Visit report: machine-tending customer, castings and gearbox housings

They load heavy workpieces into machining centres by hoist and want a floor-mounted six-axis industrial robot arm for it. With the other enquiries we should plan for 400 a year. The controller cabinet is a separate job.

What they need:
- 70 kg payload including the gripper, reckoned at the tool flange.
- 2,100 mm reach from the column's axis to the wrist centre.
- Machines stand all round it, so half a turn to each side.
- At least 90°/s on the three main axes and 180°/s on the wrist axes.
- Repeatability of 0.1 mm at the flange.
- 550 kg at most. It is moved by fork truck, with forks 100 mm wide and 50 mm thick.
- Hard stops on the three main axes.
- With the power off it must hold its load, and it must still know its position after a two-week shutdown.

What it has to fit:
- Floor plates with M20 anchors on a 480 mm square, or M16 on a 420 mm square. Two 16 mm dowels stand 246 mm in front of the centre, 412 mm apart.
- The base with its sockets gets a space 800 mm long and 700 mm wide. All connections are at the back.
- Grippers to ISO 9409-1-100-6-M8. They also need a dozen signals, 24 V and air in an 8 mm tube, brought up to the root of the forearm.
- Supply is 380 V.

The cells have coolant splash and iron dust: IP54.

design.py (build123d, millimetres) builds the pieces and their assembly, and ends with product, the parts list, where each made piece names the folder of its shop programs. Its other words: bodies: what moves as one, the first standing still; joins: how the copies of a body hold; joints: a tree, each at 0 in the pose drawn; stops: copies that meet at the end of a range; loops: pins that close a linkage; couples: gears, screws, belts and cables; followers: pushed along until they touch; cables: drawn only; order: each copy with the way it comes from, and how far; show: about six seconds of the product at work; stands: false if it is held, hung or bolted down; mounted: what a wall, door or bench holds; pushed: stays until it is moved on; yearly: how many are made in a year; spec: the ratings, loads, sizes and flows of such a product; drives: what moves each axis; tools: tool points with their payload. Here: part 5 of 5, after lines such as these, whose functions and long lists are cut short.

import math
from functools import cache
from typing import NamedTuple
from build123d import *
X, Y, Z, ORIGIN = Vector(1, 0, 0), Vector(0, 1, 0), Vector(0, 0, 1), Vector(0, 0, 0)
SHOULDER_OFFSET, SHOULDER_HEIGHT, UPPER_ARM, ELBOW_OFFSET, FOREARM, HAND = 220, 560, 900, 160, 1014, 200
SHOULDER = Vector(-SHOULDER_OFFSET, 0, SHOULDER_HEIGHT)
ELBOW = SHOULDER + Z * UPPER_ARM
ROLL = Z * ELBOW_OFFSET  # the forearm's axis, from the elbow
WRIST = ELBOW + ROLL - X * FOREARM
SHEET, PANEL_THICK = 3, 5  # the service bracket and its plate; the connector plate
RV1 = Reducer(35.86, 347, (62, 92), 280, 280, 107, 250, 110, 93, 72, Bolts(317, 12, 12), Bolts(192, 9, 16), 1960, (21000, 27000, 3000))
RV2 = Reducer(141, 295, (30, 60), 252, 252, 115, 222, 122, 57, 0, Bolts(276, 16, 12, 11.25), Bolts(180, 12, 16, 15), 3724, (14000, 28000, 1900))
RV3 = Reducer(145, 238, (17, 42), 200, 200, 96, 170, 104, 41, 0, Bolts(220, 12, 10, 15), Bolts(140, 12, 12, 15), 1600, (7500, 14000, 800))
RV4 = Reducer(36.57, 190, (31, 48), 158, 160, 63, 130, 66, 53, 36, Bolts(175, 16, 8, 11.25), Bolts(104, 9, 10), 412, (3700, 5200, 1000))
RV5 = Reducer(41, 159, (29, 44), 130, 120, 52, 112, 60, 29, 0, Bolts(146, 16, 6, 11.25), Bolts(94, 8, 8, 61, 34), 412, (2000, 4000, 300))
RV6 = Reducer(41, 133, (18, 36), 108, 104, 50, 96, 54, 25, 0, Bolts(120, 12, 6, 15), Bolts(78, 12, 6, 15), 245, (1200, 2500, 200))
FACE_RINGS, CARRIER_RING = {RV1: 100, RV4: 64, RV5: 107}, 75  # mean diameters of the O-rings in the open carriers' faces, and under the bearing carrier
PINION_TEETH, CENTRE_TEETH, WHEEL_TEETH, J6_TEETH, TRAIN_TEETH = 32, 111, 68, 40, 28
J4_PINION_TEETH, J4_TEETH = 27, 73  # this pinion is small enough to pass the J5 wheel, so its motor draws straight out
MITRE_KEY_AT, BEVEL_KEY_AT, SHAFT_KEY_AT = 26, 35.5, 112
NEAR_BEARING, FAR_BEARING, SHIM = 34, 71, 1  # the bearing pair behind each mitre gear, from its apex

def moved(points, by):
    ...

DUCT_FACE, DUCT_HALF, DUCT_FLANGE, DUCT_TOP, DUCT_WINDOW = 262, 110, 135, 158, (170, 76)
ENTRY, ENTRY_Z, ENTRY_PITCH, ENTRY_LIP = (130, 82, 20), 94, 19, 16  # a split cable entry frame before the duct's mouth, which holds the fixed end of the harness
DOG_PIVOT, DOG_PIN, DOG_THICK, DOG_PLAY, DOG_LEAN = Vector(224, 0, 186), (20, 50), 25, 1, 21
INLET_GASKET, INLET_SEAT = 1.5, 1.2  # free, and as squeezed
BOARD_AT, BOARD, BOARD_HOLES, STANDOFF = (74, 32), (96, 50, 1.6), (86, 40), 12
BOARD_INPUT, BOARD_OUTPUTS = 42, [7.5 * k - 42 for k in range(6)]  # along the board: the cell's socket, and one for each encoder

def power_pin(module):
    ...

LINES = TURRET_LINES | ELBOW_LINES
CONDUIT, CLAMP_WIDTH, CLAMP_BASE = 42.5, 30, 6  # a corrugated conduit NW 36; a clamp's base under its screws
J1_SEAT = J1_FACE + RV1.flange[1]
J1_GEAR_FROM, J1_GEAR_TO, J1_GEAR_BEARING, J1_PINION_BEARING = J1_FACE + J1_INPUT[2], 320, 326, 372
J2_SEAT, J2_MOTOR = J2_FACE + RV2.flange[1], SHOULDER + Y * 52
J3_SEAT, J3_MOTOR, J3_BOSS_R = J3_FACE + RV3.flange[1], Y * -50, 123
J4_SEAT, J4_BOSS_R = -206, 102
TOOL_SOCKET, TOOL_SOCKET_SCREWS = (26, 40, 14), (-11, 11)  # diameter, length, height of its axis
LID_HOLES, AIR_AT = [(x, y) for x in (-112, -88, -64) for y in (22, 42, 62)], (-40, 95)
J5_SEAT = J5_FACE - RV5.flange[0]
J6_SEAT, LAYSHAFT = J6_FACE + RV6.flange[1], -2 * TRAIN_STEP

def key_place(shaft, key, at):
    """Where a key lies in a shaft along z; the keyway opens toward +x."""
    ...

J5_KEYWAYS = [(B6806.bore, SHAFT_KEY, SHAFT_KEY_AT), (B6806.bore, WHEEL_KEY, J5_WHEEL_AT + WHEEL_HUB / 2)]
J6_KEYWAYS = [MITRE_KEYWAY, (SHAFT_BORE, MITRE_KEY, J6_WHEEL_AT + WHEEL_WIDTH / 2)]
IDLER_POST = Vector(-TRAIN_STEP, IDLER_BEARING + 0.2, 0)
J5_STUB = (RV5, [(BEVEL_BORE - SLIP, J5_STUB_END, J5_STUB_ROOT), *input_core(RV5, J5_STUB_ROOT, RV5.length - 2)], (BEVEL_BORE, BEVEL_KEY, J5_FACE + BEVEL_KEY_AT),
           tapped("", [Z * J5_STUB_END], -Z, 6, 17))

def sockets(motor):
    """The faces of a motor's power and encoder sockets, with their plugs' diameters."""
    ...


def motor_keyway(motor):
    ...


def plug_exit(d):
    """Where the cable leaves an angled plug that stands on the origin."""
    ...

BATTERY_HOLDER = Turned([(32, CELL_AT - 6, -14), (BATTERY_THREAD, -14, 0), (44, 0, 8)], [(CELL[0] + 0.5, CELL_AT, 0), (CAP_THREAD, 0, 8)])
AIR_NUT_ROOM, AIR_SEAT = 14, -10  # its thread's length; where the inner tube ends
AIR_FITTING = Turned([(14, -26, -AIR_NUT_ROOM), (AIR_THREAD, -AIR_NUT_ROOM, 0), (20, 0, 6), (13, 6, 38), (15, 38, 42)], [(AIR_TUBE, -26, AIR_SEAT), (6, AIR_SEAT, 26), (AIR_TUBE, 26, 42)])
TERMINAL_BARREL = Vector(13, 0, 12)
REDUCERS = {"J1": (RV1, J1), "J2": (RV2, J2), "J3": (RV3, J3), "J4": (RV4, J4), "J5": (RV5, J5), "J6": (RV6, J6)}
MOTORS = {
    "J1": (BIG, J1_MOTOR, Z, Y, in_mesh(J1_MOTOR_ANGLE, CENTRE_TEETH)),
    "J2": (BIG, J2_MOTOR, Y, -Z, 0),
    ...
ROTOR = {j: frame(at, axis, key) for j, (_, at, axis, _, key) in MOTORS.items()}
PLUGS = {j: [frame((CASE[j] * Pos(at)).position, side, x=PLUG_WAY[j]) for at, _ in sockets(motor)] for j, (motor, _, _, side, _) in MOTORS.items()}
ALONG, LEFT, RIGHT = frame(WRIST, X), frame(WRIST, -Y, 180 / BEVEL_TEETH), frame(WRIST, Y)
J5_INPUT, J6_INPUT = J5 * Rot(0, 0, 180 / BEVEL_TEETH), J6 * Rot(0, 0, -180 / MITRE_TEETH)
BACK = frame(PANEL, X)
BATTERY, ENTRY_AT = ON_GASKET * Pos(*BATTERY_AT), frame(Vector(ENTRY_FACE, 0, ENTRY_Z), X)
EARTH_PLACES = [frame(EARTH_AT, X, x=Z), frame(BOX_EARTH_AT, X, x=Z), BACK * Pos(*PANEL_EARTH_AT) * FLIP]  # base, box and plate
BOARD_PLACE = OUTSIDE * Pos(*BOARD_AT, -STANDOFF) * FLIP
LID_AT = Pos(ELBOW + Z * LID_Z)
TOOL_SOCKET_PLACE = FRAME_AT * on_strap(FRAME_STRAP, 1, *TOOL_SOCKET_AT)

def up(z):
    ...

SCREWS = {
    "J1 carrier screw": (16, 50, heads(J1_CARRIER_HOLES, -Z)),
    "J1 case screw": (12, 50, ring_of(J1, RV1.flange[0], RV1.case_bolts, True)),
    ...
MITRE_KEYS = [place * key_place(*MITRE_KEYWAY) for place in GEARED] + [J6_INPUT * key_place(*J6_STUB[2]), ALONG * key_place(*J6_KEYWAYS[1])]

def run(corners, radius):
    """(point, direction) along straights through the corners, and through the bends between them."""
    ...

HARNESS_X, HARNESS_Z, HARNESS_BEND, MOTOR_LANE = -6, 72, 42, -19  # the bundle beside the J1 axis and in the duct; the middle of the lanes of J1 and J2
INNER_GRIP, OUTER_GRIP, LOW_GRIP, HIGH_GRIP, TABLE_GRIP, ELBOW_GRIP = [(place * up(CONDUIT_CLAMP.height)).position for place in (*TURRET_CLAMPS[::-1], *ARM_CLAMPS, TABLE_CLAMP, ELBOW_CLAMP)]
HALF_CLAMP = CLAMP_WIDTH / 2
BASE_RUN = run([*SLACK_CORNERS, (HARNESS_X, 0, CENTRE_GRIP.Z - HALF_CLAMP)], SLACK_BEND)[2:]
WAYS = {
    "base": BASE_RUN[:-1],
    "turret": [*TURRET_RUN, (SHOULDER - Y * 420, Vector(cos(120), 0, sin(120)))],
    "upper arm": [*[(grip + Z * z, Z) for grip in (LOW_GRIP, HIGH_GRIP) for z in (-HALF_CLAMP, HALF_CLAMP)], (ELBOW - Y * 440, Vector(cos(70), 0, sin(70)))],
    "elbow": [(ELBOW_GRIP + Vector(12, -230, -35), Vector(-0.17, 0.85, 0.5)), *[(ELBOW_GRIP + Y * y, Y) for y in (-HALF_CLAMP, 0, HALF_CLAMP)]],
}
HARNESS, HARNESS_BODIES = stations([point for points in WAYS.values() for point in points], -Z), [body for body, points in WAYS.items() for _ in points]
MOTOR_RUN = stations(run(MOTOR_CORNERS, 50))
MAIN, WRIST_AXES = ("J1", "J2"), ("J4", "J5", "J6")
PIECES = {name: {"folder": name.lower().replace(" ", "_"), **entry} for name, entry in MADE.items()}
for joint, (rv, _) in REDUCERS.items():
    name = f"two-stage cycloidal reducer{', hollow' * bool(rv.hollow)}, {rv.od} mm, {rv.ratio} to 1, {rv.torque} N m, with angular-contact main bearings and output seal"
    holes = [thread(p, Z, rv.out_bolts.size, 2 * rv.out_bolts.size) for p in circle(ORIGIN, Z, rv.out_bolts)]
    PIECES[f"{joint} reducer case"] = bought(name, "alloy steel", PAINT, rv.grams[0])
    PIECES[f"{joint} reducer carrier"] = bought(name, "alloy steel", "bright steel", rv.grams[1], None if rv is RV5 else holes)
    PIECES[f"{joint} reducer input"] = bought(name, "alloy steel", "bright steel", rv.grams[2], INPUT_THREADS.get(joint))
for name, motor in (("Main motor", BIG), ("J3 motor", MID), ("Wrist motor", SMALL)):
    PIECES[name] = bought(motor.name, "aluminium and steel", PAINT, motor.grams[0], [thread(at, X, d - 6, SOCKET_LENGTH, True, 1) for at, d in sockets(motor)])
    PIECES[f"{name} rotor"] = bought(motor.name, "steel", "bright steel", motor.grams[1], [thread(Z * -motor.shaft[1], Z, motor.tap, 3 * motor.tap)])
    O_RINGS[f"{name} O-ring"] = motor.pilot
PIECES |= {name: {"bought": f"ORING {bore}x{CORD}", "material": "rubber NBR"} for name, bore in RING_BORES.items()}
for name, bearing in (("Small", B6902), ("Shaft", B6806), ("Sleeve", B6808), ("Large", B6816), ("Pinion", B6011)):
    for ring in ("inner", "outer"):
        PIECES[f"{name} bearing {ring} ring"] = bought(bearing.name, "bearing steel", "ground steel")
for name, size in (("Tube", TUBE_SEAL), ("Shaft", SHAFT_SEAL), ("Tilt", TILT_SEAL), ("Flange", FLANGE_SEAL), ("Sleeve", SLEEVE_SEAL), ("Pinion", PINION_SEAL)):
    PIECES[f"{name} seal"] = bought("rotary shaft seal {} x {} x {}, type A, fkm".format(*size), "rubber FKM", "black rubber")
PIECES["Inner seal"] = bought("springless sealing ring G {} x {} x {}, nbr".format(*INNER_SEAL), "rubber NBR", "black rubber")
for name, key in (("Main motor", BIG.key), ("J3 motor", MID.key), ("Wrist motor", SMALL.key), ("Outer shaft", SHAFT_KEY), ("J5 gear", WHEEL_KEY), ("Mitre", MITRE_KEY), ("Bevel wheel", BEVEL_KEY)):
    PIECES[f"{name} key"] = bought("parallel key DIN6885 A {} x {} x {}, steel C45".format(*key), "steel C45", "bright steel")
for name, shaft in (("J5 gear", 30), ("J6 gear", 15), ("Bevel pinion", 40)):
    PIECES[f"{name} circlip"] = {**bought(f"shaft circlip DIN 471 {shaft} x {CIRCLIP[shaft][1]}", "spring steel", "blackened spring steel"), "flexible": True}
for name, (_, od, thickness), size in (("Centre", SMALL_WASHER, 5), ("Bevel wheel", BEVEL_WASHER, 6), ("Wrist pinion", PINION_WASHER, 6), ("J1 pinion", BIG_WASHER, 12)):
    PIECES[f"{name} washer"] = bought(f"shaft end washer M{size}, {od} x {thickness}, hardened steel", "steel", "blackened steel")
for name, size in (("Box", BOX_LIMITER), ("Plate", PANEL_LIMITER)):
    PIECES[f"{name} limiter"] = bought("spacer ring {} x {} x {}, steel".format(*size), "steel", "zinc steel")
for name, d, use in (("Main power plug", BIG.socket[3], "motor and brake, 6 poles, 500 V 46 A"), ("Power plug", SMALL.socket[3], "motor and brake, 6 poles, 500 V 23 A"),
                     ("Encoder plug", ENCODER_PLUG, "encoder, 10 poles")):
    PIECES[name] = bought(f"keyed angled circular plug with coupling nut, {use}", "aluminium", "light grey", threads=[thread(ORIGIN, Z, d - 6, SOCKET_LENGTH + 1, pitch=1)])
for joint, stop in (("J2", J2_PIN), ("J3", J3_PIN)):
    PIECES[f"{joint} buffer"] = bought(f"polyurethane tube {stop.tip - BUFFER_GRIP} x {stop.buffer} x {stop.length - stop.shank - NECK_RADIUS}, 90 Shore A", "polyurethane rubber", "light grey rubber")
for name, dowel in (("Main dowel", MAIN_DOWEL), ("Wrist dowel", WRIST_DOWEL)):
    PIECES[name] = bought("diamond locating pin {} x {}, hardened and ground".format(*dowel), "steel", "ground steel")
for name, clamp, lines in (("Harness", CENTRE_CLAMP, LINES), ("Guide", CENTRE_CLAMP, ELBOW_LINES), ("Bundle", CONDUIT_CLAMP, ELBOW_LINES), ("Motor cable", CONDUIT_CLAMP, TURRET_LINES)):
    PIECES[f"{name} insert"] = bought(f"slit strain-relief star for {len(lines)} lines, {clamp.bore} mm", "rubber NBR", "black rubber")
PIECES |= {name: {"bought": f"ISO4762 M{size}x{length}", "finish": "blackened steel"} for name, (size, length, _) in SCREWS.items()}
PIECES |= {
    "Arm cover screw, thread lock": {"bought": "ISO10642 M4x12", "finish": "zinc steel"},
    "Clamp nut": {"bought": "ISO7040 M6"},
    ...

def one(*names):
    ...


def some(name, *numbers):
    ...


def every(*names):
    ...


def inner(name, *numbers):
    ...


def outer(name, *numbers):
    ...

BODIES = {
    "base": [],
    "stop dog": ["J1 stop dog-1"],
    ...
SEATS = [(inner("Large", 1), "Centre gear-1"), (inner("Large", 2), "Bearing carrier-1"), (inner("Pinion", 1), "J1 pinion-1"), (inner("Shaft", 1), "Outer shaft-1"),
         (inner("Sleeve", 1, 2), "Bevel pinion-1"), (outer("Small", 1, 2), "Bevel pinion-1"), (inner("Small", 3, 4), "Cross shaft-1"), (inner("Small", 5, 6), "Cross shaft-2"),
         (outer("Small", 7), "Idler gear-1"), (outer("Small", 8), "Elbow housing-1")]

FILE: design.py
PRESSED = [*[(ring, seat) for rings, seat in SEATS for ring in rings],
           ("Inner seal-1", "Outer shaft-1"), ("Tube seal-1", "Turret-1"), ("Shaft seal-1", "Forearm adapter-1"), ("Tilt seal-1", "Tilt housing-1"), ("Flange seal-1", "Nose ring-1"),
           ("Sleeve seal-1", "Drive sleeve-1"), ("Pinion seal-1", "Bevel pinion-1"),
           ("Sealing cap-1", "Elbow housing-1"), ("Sealing cap-2", "J2 reducer carrier-1"), ("Sealing cap-3", "J3 reducer carrier-1"),
           ("Dog pin-1", "Base-1"), ("J2 stop pin-1", "Turret-1"), ("J3 stop pin-1", "Elbow housing-1"), ("J2 buffer-1", "J2 stop pin-1"), ("J3 buffer-1", "J3 stop pin-1"),
           *zip(some("Main dowel", 1, 2, 3), one("Base", "Upper arm", "Upper arm")),
           *zip(some("Wrist dowel", 1, 2, 3, 4, 5), one("Forearm adapter", "Wrist body", "Tool flange", "Forearm adapter", "Forearm tube")),
           *[(copy, "Tilt housing-1") for copy in ("Cover dowel-1", "Wrist dowel-6")],
           *[(copy, "Connector plate-1") for copy in some("Standoff", 1, 2, 3, 4)], *[(copy, "Service bracket-1") for copy in some("Service plate nut", 1, 2, 3, 4)]]
CLAMPED = [("Harness insert-1", "Harness clamp-1"), ("Guide insert-1", "Harness clamp-2"), ("Bundle insert-1", "Conduit clamp-2"),
           ("Bundle insert-2", "Conduit clamp-6"), ("Motor cable insert-1", "Conduit clamp-5")]


def hinge(name, on, at, axis, moves=None, limits=None):
    return {"name": name, "type": "hinge", "on": on, "moves": moves or name, "at": list(at), "axis": list(axis), **({"range": limits} if limits else {})}

# J1 meets its stop dog, and J2 and J3 their buffers, past both ends of their ranges. J4, J5 and J6 have the controller's limits only.
JOINTS = [
    hinge("J1", "base", Z * J1_SEAT, Z, "turret", [-180, 180]),
    hinge("stop dog", "base", DOG_PIVOT + X * DOG_THICK / 2, X, limits=[0, 2 * DOG_LEAN]),
    hinge("J2", "turret", SHOULDER + Y * J2_SEAT, Y, "upper arm", [-130, 70]),
    hinge("J3", "upper arm", ELBOW + Y * J3_SEAT, Y, "elbow", [-80, 175]),
    hinge("J4", "elbow", ELBOW + ROLL + X * J4_SEAT, X, "forearm", [-360, 360]),
    hinge("J5", "forearm", WRIST, Y, "tilt", [-115, 115]),
    {**hinge("J6", "tilt", WRIST + X * J6_SEAT, X, "flange", [-360, 360]), "after": dict.fromkeys(["J1", "J2", "J3", "J4", "J5"], 0)},
    *[hinge(f"{j} rotor", "turret" if j in MAIN else "elbow", at, axis) for j, (_, at, axis, _, _) in MOTORS.items()],
    hinge("J1 input", "turret", Z * J1_GEAR_BEARING, Z),
    hinge("J4 input", "elbow", ELBOW + ROLL + X * J4_SEAT, X),
    hinge("J5 input", "tilt", WRIST + Y * J5_SEAT, Y),
    hinge("J6 input", "tilt", WRIST + X * J6_SEAT, X),
    hinge("outer shaft", "forearm", WRIST + X * FAR_BEARING, X),
    hinge("inner shaft", "forearm", WRIST + X * FAR_BEARING, X),
    # The next four are hinged on the link whose gears they mesh with. The cross shaft's bearings are in the wrist body, and the three gears are keyed to their shafts
    hinge("cross shaft", "tilt", WRIST + Y * FAR_BEARING, Y),
    hinge("cross mitre", "forearm", WRIST + Y * MITRE_KEY_AT, Y),
    hinge("J5 gear", "elbow", WRIST + X * J5_KEYWAYS[1][2], X),
    hinge("J6 gear", "elbow", WRIST + X * J6_KEYWAYS[1][2], X),
    hinge("idler", "tilt", WRIST + IDLER_POST, Y),
    hinge("layshaft", "tilt", WRIST + X * LAYSHAFT + Y * FAR_BEARING, Y),
]


def mesh(follows, drive, ratio, follower, driver):
    return {"follows": follows, "drive": drive, "ratio": ratio, "between": [follower, driver]}


def reduction(follows, joint, ratio, output):
    return {**mesh(follows, joint, ratio, f"{joint} reducer input-1", f"{joint} reducer {output}-1"), "unit": True}


COUPLES = [
    reduction("J1 input", "J1", RV1.ratio, "carrier"),
    mesh("J1 rotor", "J1 input", -CENTRE_TEETH / PINION_TEETH, "J1 pinion-1", "Centre gear-1"),
    reduction("J2 rotor", "J2", RV2.ratio, "carrier"),
    reduction("J3 rotor", "J3", -RV3.ratio, "carrier"),
    reduction("J4 input", "J4", -RV4.ratio, "carrier"),
    mesh("J4 rotor", "J4 input", -J4_TEETH / J4_PINION_TEETH, "J4 pinion-1", "J4 gear-1"),
    reduction("J5 input", "J5", -RV5.ratio, "carrier"),
    mesh("outer shaft", "J5 input", 1 - 1 / RV5.ratio, "Bevel pinion-1", "Bevel wheel-1"),  # one to one; the turn of the tilt housing is counted into the ratio
    mesh("J5 rotor", "J5 gear", -WHEEL_TEETH / PINION_TEETH, "J5 pinion-1", "J5 gear-1"),
    reduction("J6 input", "J6", RV6.ratio, "carrier"),
    mesh("layshaft", "J6 input", 1, "Mitre gear-3", "Mitre gear-4"),
    mesh("idler", "layshaft", -1, "Idler gear-1", "Cross shaft-2"),
    mesh("cross shaft", "idler", -1, "Cross shaft-1", "Idler gear-1"),
    mesh("inner shaft", "cross mitre", -1, "Mitre gear-1", "Mitre gear-2"),
    mesh("J6 rotor", "J6 gear", -J6_TEETH / PINION_TEETH, "J6 pinion-1", "J6 gear-1"),
]

# The wrist's shafts pass through J4 and J5, so those axes drag them. Each key ties a gear that meshes on one side of an axis to a shaft that meshes on the other.
KEYED = [("J5 gear", "outer shaft", ALONG * key_place(*J5_KEYWAYS[1])), ("J6 gear", "inner shaft", MITRE_KEYS[4]), ("cross mitre", "cross shaft", MITRE_KEYS[1])]
LOOPS = [{"between": [gear, shaft], "at": list((place * up(3)).position), "axis": list(Plane(place).x_dir)} for gear, shaft, place in KEYED]


def drive(joint, motor, k, rated, peak, speed, **more):
    return {"joint": joint, "by": [f"{motor}-{k}", f"{motor} rotor-{k}"], "rated": rated, "peak": peak, "speed": speed, "brake": True, **more}


# Rated torques are the lesser of the reducer's rating and the motor's torque through the gearing, at 70 to 81% efficiency.
# J2 has no balancer: stretched out with its full load it needs nearly its rated torque, and its brake holds it in long pauses.
# The main bearing of the J4 reducer takes a tilting moment of 1,666 N m, and twice that in an emergency stop; weight and full load put 1,000 on it, so the controller limits the wrist's acceleration.
# The J5 motor turns with J4 too, and the J6 motor with both J4 and J5, of which one is named
DRIVES = [
    drive("J1", "Main motor", 1, 1960, 4900, 140), drive("J2", "Main motor", 2, 3700, 9300, 110), drive("J3", "J3 motor", 1, 1600, 4000, 120),
    drive("J4", "Wrist motor", 1, 360, 1000, 210), drive("J5", "Wrist motor", 2, 300, 900, 200, **{"with": "J4"}), drive("J6", "Wrist motor", 3, 170, 520, 300, **{"with": "J5"}),
]


def put(copies, way=None, travel=60):
    return {"put": copies if isinstance(copies, list) else [copies], **({"from": list(way), "travel": travel} if way else {})}


def stretched_on(copy):
    return {"put": [copy], "in_place": "opened"}


def group(name, *steps):
    return {"group": name, "steps": [step for s in steps for step in (s if isinstance(s, list) else [s])]}


def bearing(name, k, way, travel=40):
    return put(inner(name, k) + outer(name, k), way, travel)


def reducer(joint):
    rv, place = REDUCERS[joint]
    face_ring = [put(f"{joint} carrier O-ring-1", -Plane(place).z_dir, 60)] * (rv in FACE_RINGS)
    return [put(one(*[f"{joint} reducer {part}" for part in ("case", "carrier", "input")])), stretched_on(f"{joint} O-ring-1"), *face_ring]


def key(copy, place, along=None):
    """A key drops into its keyway; where there is no room above it, it comes along the shaft first."""
    lift = Plane(place).z_dir
    return {"put": [copy], "path": [list(lift * 3.8), list(along * 40)]} if along else put(copy, lift, 12)


def from_the_side(name, axis_at):
    """Screws that stand close behind a flange are brought in sideways."""
    _, length, places = SCREWS[name]
    aside = lambda p: Vector(0, p.Y - axis_at.Y, p.Z - axis_at.Z).normalized() * 80
    return [{"put": [copy], "path": [list(-X * (length + 2)), list(aside(place.position))]} for copy, place in zip(every(name), places)]


def motor_steps(joint, name, k):
    return [put([f"{name}-{k}", f"{name} rotor-{k}"]), stretched_on(f"{name} O-ring-{k}"), key(f"{name} key-{k}", ROTOR[joint] * key_place(*motor_keyway(MOTORS[joint][0])))]


def mitre_steps(k, way):
    return [put(f"Mitre shim-{k}", way, 20), key(f"Mitre key-{k}", MITRE_KEYS[k - 1], way), *[put(f"{name}-{k}", way, 25) for name in ("Mitre gear", "Centre washer", "Centre screw, thread lock")]]


def cartridge_steps(k, housing, shaft):
    """A cross shaft on its two bearings."""
    return [put(shaft), bearing("Small", 2 * k, -Y, 70), put(f"Bearing spacer-{k}", -Y, 70), put(housing, -Y, 70), bearing("Small", 2 * k - 1, -Y), *mitre_steps(k, -Y)]


ORDER = [
    # J1 is put together upside down, so that all its screws go in from above.
    put("Turret-1"), put("Tube seal-1", -Z, 120),
    group("J1 reducer", reducer("J1"), put("J1 drain O-ring-1", -Z, 20), put("Centre gear-1", Z), put(every("Centre gear screw"), Z), bearing("Large", 1, Z)),
    put("@J1 reducer", -Z, 120), put(every("J1 case screw"), -Z, 70),
    group("cable tube", put("Cable tube-1"), stretched_on("Tube O-ring-1")), put("@cable tube", -Z, 220),
    group("base", put("Base-1"), put("Main dowel-1", Z, 140), put("Drain plug-1", Y, 20), put("J1 stop dog-1", Z, 140), put("Dog pin-1", X)),
    put("@base", -Z, 180), put(every("J1 carrier screw"), -Z, 60),
    group("J1 pinion", put("J1 pinion-1"), bearing("Pinion", 1, Z, 60)),
    group("J1 motor", motor_steps("J1", "Main motor", 1), put("@J1 pinion", -Z, 90), put("J1 pinion washer-1", -Z), put("J1 pinion screw, thread lock-1", -Z, 90)),
    put("@J1 motor", Z, 160), put(every("J1 motor screw"), Z, 260),
    group("J2 reducer", reducer("J2")), put("@J2 reducer", -Y, 160), put(every("J2 case screw"), -Y, 80),
    group("J2 motor", motor_steps("J2", "Main motor", 2)), put("@J2 motor", Y, 100), put(every("J2 motor screw"), Y, 260), put("J2 input screw-1", -Y, 120), put("Sealing cap-2", -Y, 20),
    put(some("Grease plug", 1, 2), Z, 30), put(some("Grease plug", 3, 4), Y, 30),
    put("J2 stop pin-1", -Y, 90), put("J2 buffer-1", -Y, 70),
    group("upper arm", put("Upper arm-1"), put(some("Main dowel", 2, 3), Y, 20)),
    put("@upper arm", -Y, 80), put(every("J2 carrier screw"), -Y, 250), put("Shoulder cover-1", -Y, 180), put(some("Arm cover screw, thread lock", 1, 2, 3, 4), -Y, 180),

    group("J3 reducer", reducer("J3")),
    # The inner shaft's end bearing is pressed into the bare housing, on an anvil that reaches through the seat of the J4 reducer.
    group("elbow", put("Elbow housing-1"), bearing("Small", 8, X), put("@J3 reducer", -Y, 120), put(every("J3 case screw"), -Y), put("J3 stop pin-1", -Y), put("J3 buffer-1", -Y)),
    put("@elbow", Y, 120), put(every("J3 carrier screw"), -Y, 140),
    group("J3 motor", motor_steps("J3", "J3 motor", 1)), put("@J3 motor", Y, 240), put(every("J3 motor screw"), Y, 220), put("J3 input screw-1", -Y, 200), put("Sealing cap-3", -Y, 140),
    put("Elbow cover-1", -Y, 140), put(some("Arm cover screw, thread lock", 5, 6, 7, 8), -Y, 140),

    group("adapter", put("Forearm adapter-1"), put("Shaft seal-1", X, 20), put("Wrist dowel-1", X, 20), put("Wrist dowel-4", -X, 20)),
    group("bevel pinion", put("Bevel pinion-1"), bearing("Sleeve", 1, X, 110), bearing("Small", 2, X, 80), put("Pinion seal-1", X, 70), put("Inner shaft-1", X, 130),
          put("Bearing spacer-1", -X, 70), bearing("Small", 1, -X), mitre_steps(1, -X)),
    group("drive sleeve", put("Drive sleeve-1"), stretched_on("Neck O-ring-1"), stretched_on("Forearm O-ring-1"), put("@bevel pinion", -X, 900), bearing("Sleeve", 2, X, 840),
          put("Bevel pinion circlip-1", X, 830), put("Sleeve seal-1", X, 830)),
    group("forearm", reducer("J4"), put("@adapter", -X), put(every("J4 carrier screw"), -X), put("Outer shaft-1", -X, 180), bearing("Shaft", 1, X), put("J4 gear-1", X), put(every("J4 gear screw"), X),
          key("Outer shaft key-1", ALONG * key_place(*J5_KEYWAYS[0])), put("J5 gear circlip-1", X, 40), key("J5 gear key-1", ALONG * key_place(*J5_KEYWAYS[1])),
          put("J5 gear-1", X, 40), put("J5 gear circlip-2", X, 20), put("Inner seal-1", X, 20), put("Forearm tube-1", -X, 670), from_the_side("Forearm screw", WRIST),
          put("Wrist dowel-5", -X, 20), put("@drive sleeve", -X, 860), put("Wrist body-1", -X, 180), from_the_side("Wrist screw", WRIST),
          key("Mitre key-5", MITRE_KEYS[4]), put("J6 gear-1", X), put("J6 gear circlip-1", X, 30)),
    put("@forearm", -X, 140), put(every("J4 case screw"), -X, 40), put("Sealing cap-1", X, 20),
    *[step for k, j in enumerate(WRIST_AXES, 1) for step in (
        group(f"{j} motor", motor_steps(j, "Wrist motor", k), put(f"{j} pinion-1", -X), put(f"Wrist pinion washer-{k}", -X), put(f"Wrist pinion screw, thread lock-{k}", -X, 70)),
        put(f"@{j} motor", X, 260))],
    put(every("Wrist motor screw"), X, 180), put(some("Grease plug", 5, 6, 7, 8), Y, 30), put("Grease plug-13", -Y, 30),

    group("cross shaft", cartridge_steps(2, "Bearing carrier-1", "Cross shaft-1"), bearing("Large", 2, Y, 50)),
    group("layshaft", cartridge_steps(3, "Bearing cartridge-1", "Cross shaft-2")),
    group("J5 reducer", reducer("J5"), put("Bevel wheel shim-1", Y, 30), key("Bevel wheel key-1", J5_INPUT * key_place(*J5_STUB[2]), Y),
          *[put(copy, Y, 30) for copy in one("Bevel wheel", "Bevel wheel washer", "Bevel wheel screw, thread lock")]),
    group("J6 reducer", reducer("J6"), mitre_steps(4, X)),
    group("idler", put("Idler gear-1"), bearing("Small", 7, -Y)),
    group("gear cover", put("Gear cover-1"), put("Gear cover O-ring-1", -Y, 20), put("@idler", -Y, 30), put("Centre washer-5", -Y, 20), put("Centre screw, thread lock-5", -Y, 30), put(some("Grease plug", 14, 15), Y, 20)),
    group("nose ring", put("Nose ring-1"), put("Flange seal-1", -X, 20)),
    group("tool flange", put("Tool flange-1"), put("Wrist dowel-3", X, 20)),
    group("fork", put("Tilt housing-1"), put("Tilt seal-1", Y, 40), put(["Cover dowel-1", "Wrist dowel-6"], Y, 20), put(some("Grease plug", 11, 12), X, 30),
          put("@layshaft", Y, 90), put(every("Cartridge screw, thread lock"), Y, 30), put("@J6 reducer", -X, 80), put(every("J6 case screw"), -X, 40),
          put("@nose ring", -X), put(every("Nose ring screw"), X, 40), put("@tool flange", -X, 40), put(every("Flange screw"), -X, 40)),
    put(some("Grease plug", 9, 10), -Z, 30), put("@fork", -X, 160),
    put("Wrist dowel-2", -Y, 40), put("@J5 reducer", -Y, 80), put(every("J5 carrier screw"), -Y, 80), put("J5 cover-1", -Y, 40), put(every("J5 case screw"), -Y, 50),
    put("Bearing carrier O-ring-1", Y, 50), put("@cross shaft", Y, 90), put(every("Bearing carrier screw"), Y, 50),
    put("@gear cover", Y, 40), put(every("Gear cover screw, thread lock"), Y, 40),

    # The harness comes finished and tested. Its lines are fed down the cable tube with their modules first; the entry frame and the inserts close round them.
    *[put(f"Main power plug-{k}", MOTORS[j][3], 20) for k, j in enumerate(MAIN, 1)],
    *[put(f"Power plug-{k}", MOTORS[j][3], 20) for k, j in enumerate(("J3", *WRIST_AXES), 1)],
    *[put(f"Encoder plug-{k}", MOTORS[j][3], 20) for k, j in enumerate(MOTORS, 1)],
    group("guide clamp", put("Harness clamp-2"), put(some("Clamp nut", 7, 8), -Y, 80)),
    group("harness bracket", put("Harness bracket-1"), put("Harness clamp-1", Y, 20), put("@guide clamp", -Y, 20), put(every("Harness clamp screw"), Y, 80), put("Harness insert-1", Z, 40)),
    {"put": ["@harness bracket"], "path": [list(Z * 3), list(-X * 6), list(-Y * 260)]}, put(every("Harness bracket screw, thread lock"), Z, 30), put("Guide insert-1", Z, 40),
    group("table clamp", put("Conduit clamp-5"), put("Motor cable insert-1", Y, 40)), put("@table clamp", X, 120), put(every("Table clamp screw, thread lock"), Z, 70),
    put("Turret bracket-1", Z, 20), put(every("Turret bracket screw, thread lock"), Z, 30),
    group("inner clamp", put("Conduit clamp-2"), put(some("Clamp nut", 1, 2), Y, 70), put("Bundle insert-1", X, 40)),
    put("Conduit clamp-1", -Y, 20), put("@inner clamp", Y, 30), put(every("Turret clamp screw"), -Y, 70),
    *[step for k in (1, 2) for step in (
        group(f"arm bracket {k}", put(f"Arm bracket-{k}"), put(f"Conduit clamp-{k + 2}", -Y, 20), put(some("Arm clamp screw", 2 * k - 1, 2 * k), -Y, 70),
              put(some("Clamp nut", 2 * k + 1, 2 * k + 2), Y, 20)),
        put(f"@arm bracket {k}", -Y, 20))],
    put(every("Arm bracket screw, thread lock"), -Y, 20),
    group("service bracket", put("Service bracket-1"), put(some("Service plate nut", 1, 2, 3, 4), -Z, 20)),
    put("@service bracket", Z, 20), put(every("Service bracket screw, thread lock"), Z, 20),
    group("elbow clamp", put("Conduit clamp-6"), put(some("Clamp nut", 9, 10), X, 70), put("Bundle insert-2", Y, 30)), put("@elbow clamp", -Y, 60), put(every("Elbow clamp screw"), -X, 30),
    put("Tool socket-1", Y, 60), put(every("Tool socket screw, thread lock"), -X, 20),
    put("Service plate-1", Z, 20), put(every("Service plate screw, thread lock"), Z, 20), put("Air fitting-1", Z, 40), put("Air fitting nut-1", -Z, 30),

    # The lines are drawn out of the base as far as their slack goes, and clipped into the inlets; the entry frame closes round them, and the drawer is pushed home.
    put("Cable gasket-1", X, 50), put(some("Box limiter", 1, 2, 3, 4), X, 20), put("Connector box-1", X), put(every("Box screw"), X, 120),
    put(some("Earth terminal", 1, 2), X, 120), put(every("Earth screw"), X, 120), put("Box gasket-1", X, 20), put(some("Plate limiter", *range(1, 9)), X, 20),
    group("connector plate", put("Connector plate-1"), put(some("Standoff", 1, 2, 3, 4), X, 20), put(one("Power inlet gasket", "Signal inlet gasket", "Battery holder gasket"), X, 20),
          put(one("Power inlet", "Signal inlet"), X, 40), put(every("Inlet screw, thread lock"), X, 40), put("Air fitting-2", X, 40),
          put("Earth terminal-3", -X, 20), put("Plate earth screw, thread lock-1", -X, 20),
          put("Battery holder-1", X, 70), put("Battery holder nut-1", -X), put("Battery board-1", -X, 20), put(every("Board screw"), -X, 20)),
    group("drawer", put("Entry plate-1"), put("Entry gasket-1", -X, 20), put(one("Entry frame", "Entry grommets"), X, 30), put(every("Entry frame screw"), X, 40), put(some("Pillar", 1, 2), X, 30),
          put("@connector plate", X, 70), put(every("Pillar screw, thread lock"), X, 50)),
    put("@drawer", X, 120), put(every("Plate screw"), X, 30), put("Encoder battery-1", X, 70), put("Battery cap-1", X, 30),
]


def cable(d, *stretches, finish="grey rubber"):
    return {"d": d, "finish": finish, "through": [[body, list(at), list(way)] for body, points in stretches for at, way in points]}


def into(joint, k, lead):
    """The last corner and the end of a cable that enters a motor's power (0) or encoder (1) plug."""
    place = PLUGS[joint][k] * Pos(plug_exit(sockets(MOTORS[joint][0])[k][1]))
    return [(place * Pos(lead, 0, 0)).position, place.position]


def on_panel(u, v, depth=PANEL_THICK + INLET_SEAT - 22):
    """A contact on the inner side of an inlet."""
    return (BACK * Pos(u, v, depth)).position


def in_lane(planes, u, v):
    return [(plane.from_local_coords((u, v)), plane.z_dir) for plane in planes]


def from_inlet(line):
    """An S-bend from the connector plate to the entry frame, and on into the base."""
    start = [on_panel(*line.pin, PANEL_THICK + z) for z in (AIR_SEAT, AIR_FITTING.outside[0][1])] if line is LINES["air"] else [on_panel(*line.pin)]
    grommet = (ENTRY_AT * Pos(Vector(*line.grommet) * ENTRY_PITCH + Z * ENTRY[2])).position
    chord = (grommet - start[-1]).normalized()
    return [*[(p, -X) for p in start], ((start[-1] + grommet) / 2, X - chord * 2 * chord.X), (grommet, -X), (Vector(DUCT_FACE, grommet.Y, grommet.Z), -X)]


def to_turret(name, turn, corners):
    """It leaves the clamp on the table along y, and turns off at y = turn."""
    line, (u, v) = LINES[name], LINES[name].lane
    way, branch = in_lane(HARNESS[:len(BASE_RUN)], u, v), in_lane(MOTOR_RUN, u, v - MOTOR_LANE)
    end = branch[-1][0]
    return cable(line.d, ("base", from_inlet(line) + way[:-1]), ("turret", way[-1:] + branch[:-1] + run([end, (end.X, turn, end.Z), *corners], 3.2 * line.d)))


def to_elbow(name, turn, corners, end, **more):
    """It leaves the service bracket along y, and turns off at y = turn; the corners count from the elbow."""
    line = LINES[name]
    *way, (last, _) = in_lane(HARNESS, *line.lane)
    tail = run([last, (last.X, turn, last.Z), *moved(map(Vector, corners), ELBOW), *end], 3.2 * line.d) if turn else [(last, Y), (end, Y)]
    return cable(line.d, ("base", from_inlet(line)), *[(body, [point]) for body, point in zip(HARNESS_BODIES, way)], ("elbow", tail), **more)


def lead(d, start, end, depth, finish):
    """A wire in the connector box, between two terminals."""
    return cable(d, ("base", run([start, (depth, start.Y, start.Z), (depth, end.Y, end.Z), end], 3.2 * d)), finish=finish)


CONDUIT_WAY = {**WAYS, "base": [], "turret": [(OUTER_GRIP + X * (HALF_CLAMP + 4), -X), *WAYS["turret"][-2:]], "elbow": WAYS["elbow"][:-1]}
TOOL_GLAND, AIR_OUTLET = (TOOL_SOCKET_PLACE * Pos(0, -2, TOOL_SOCKET[2])).position, (LID_AT * Pos(*AIR_AT, SHEET + AIR_SEAT)).position
CELL_TABS = [(BATTERY * Pos(u, 0, BATTERY_HOLDER.outside[0][1])).position for u in (-5, 5)]
BOARD_IN, *BOARD_OUT = [[(BOARD_PLACE * Pos(u, v, BOARD[2])).position for v in (-1.25, 1.25)] for u in (BOARD_INPUT, *BOARD_OUTPUTS)]
BACKUP_PINS = [[on_panel(*LINES[f"{j} encoder"].pin) + Vector(0, 2, z) for z in (1.25, -1.25)] for j in MOTORS]
EARTH_PIN, EARTH_BARRELS = on_panel(*power_pin(-1)), [(place * Pos(TERMINAL_BARREL)).position for place in EARTH_PLACES]
EARTH_SLACK = [  # the leads to base and box are long enough to follow the drawer
    [(316, EARTH_PIN.Y, EARTH_PIN.Z), (316, -117, 52), (340, -117, 154), (304, -117, 154), EARTH_BARRELS[0] + X * 30],
    [(308, EARTH_PIN.Y, EARTH_PIN.Z), (308, -48, 51), (328, 119, 51), EARTH_BARRELS[1] + X * 28],
]
CORES = ("red plastic", "black plastic")

# Supply, from the controller's cabinet by two cables to the base; its stop button and contactors cut all six drives and let the brakes fall:
#   motor rail, 3 x 400 V from six servo drivers, at the power inlet; brake rail, 24 V 6 A, at the power inlet;
#   encoder rail, 5 V 1 A, and tool rail, 24 V 2 A, at the signal inlet; back-up rail, 3.6 V from the encoder battery by the battery board.
# J1, J2: 17 A, limited to 40 A peak, each by a cable 4 x 4 + 2 x 1 mm2 (motor, earth, brake).  J3: 9 A, 22 A peak, 4 x 2.5 + 2 x 0.75 mm2.
# J4, J5, J6: 4.2 A, 13 A peak, each 4 x 1 + 2 x 0.5 mm2.  All are torsion cables, for 360 degrees a metre both ways; J1 asks 230.
# Each encoder: three screened pairs. Those for 5 V and data go by an 8-pole insert of its own to its driver's encoder input;
#   the back-up pair leaves the cable behind that insert, and is plugged into the battery board.
# For the tool: 16 signal lines and the tool rail by the 25-pole module to the socket on the elbow, and an 8 mm air tube.
# Protective earth: from the power inlet to the base, the connector box and the connector plate, and in each power cable to its motor.
CABLES = [
    to_turret("J1 power", 250, [(-60, 250, 385), *into("J1", 0, 53)]),
    to_turret("J2 power", 272, [(-10, 272, 349), *into("J2", 0, 66)]),
    to_turret("J1 encoder", 234, [(-20, 234, 400), *into("J1", 1, 45)]),
    to_turret("J2 encoder", 296, into("J2", 1, 90)),
    to_elbow("J3 power", 206, [(70, 250, 240)], into("J3", 0, 60)),
    to_elbow("J3 encoder", 266, [(40, 266, 200)], into("J3", 1, 50)),
    to_elbow("J4 power", 178, [(52, 178, 375), (52, 26, 380)], into("J4", 0, 32)),
    to_elbow("J4 encoder", 192, [(132, 192, 335), (132, 5, 330)], into("J4", 1, 27)),
    to_elbow("J5 power", 150, [], into("J5", 0, 48)),
    to_elbow("J5 encoder", 135, [], into("J5", 1, 45)),
    to_elbow("J6 power", 228, [], into("J6", 0, 130)),
    to_elbow("J6 encoder", 180, [(-100, 180, 290)], into("J6", 1, 80)),
    to_elbow("tool", None, [], TOOL_GLAND),
    to_elbow("air", AIR_AT[1], [], [AIR_OUTLET - Z * 55, AIR_OUTLET], finish="grey plastic"),
    cable(CONDUIT, *CONDUIT_WAY.items(), finish="light grey plastic"),
    *[lead(1.6, tab, pad, 305, finish) for tab, pad, finish in zip(CELL_TABS, BOARD_IN, CORES)],
    *[lead(1.2, pad, pin, 338 - 2 * k, finish) for k, pair in enumerate(zip(BOARD_OUT, BACKUP_PINS)) for pad, pin, finish in zip(*pair, CORES)],
    *[cable(4.5, ("base", run([EARTH_PIN, *slack, barrel], 3.2 * 4.5)), finish="green plastic") for slack, barrel in zip(EARTH_SLACK, EARTH_BARRELS)],
    lead(4.5, EARTH_PIN, EARTH_BARRELS[2], 331, "green plastic"),
]

product = {
    "name": "Six-axis industrial robot arm",
    "yearly": 400,
    "pieces": PIECES,
    "bodies": BODIES,
    "joins": [[a, b, "press"] for a, b in PRESSED] + [[a, b, "clamp"] for a, b in CLAMPED] + [["Entry gasket-1", "Entry plate-1", "glue"]],
    "joints": JOINTS,
    "stops": [{"joint": "stop dog", "at": at, "between": ["J1 stop dog-1", "Base-1"]} for at in (0, 2 * DOG_LEAN)],
    "followers": [{"joint": "stop dog", "between": ["J1 stop dog-1", "Turret-1"], "pushed": True}],
    "loops": LOOPS,
    "couples": COUPLES,
    "drives": DRIVES,
    "tools": [{"on": "Tool flange-1", "at": list(WRIST - X * HAND), "payload_kg": 70}],
    "cables": CABLES,
    "order": ORDER,
    "show": [
        {"move": {"J1": 60, "J2": -45, "J3": 5, "J4": 0, "J5": -50, "J6": 60}, "seconds": 1.4},
        {"move": {"J1": 0, "J2": 10, "J3": 10, "J4": 45, "J5": -60, "J6": 0}, "seconds": 1.2},
        {"move": {"J1": -125, "J2": -25, "J3": 45, "J4": 90, "J5": 45, "J6": -150}, "seconds": 1.8},
        {"move": {"J1": 0, "J2": 0, "J3": 0, "J4": 0, "J5": 0, "J6": 0}, "seconds": 1.6},
    ],
    "stands": False,
    "mounted": ["Base-1"],
    "spec": {"grams": 550000, "volts": 380, "ip": 54, "mates": [["Tool flange-1", "PCD 100"]]},
}
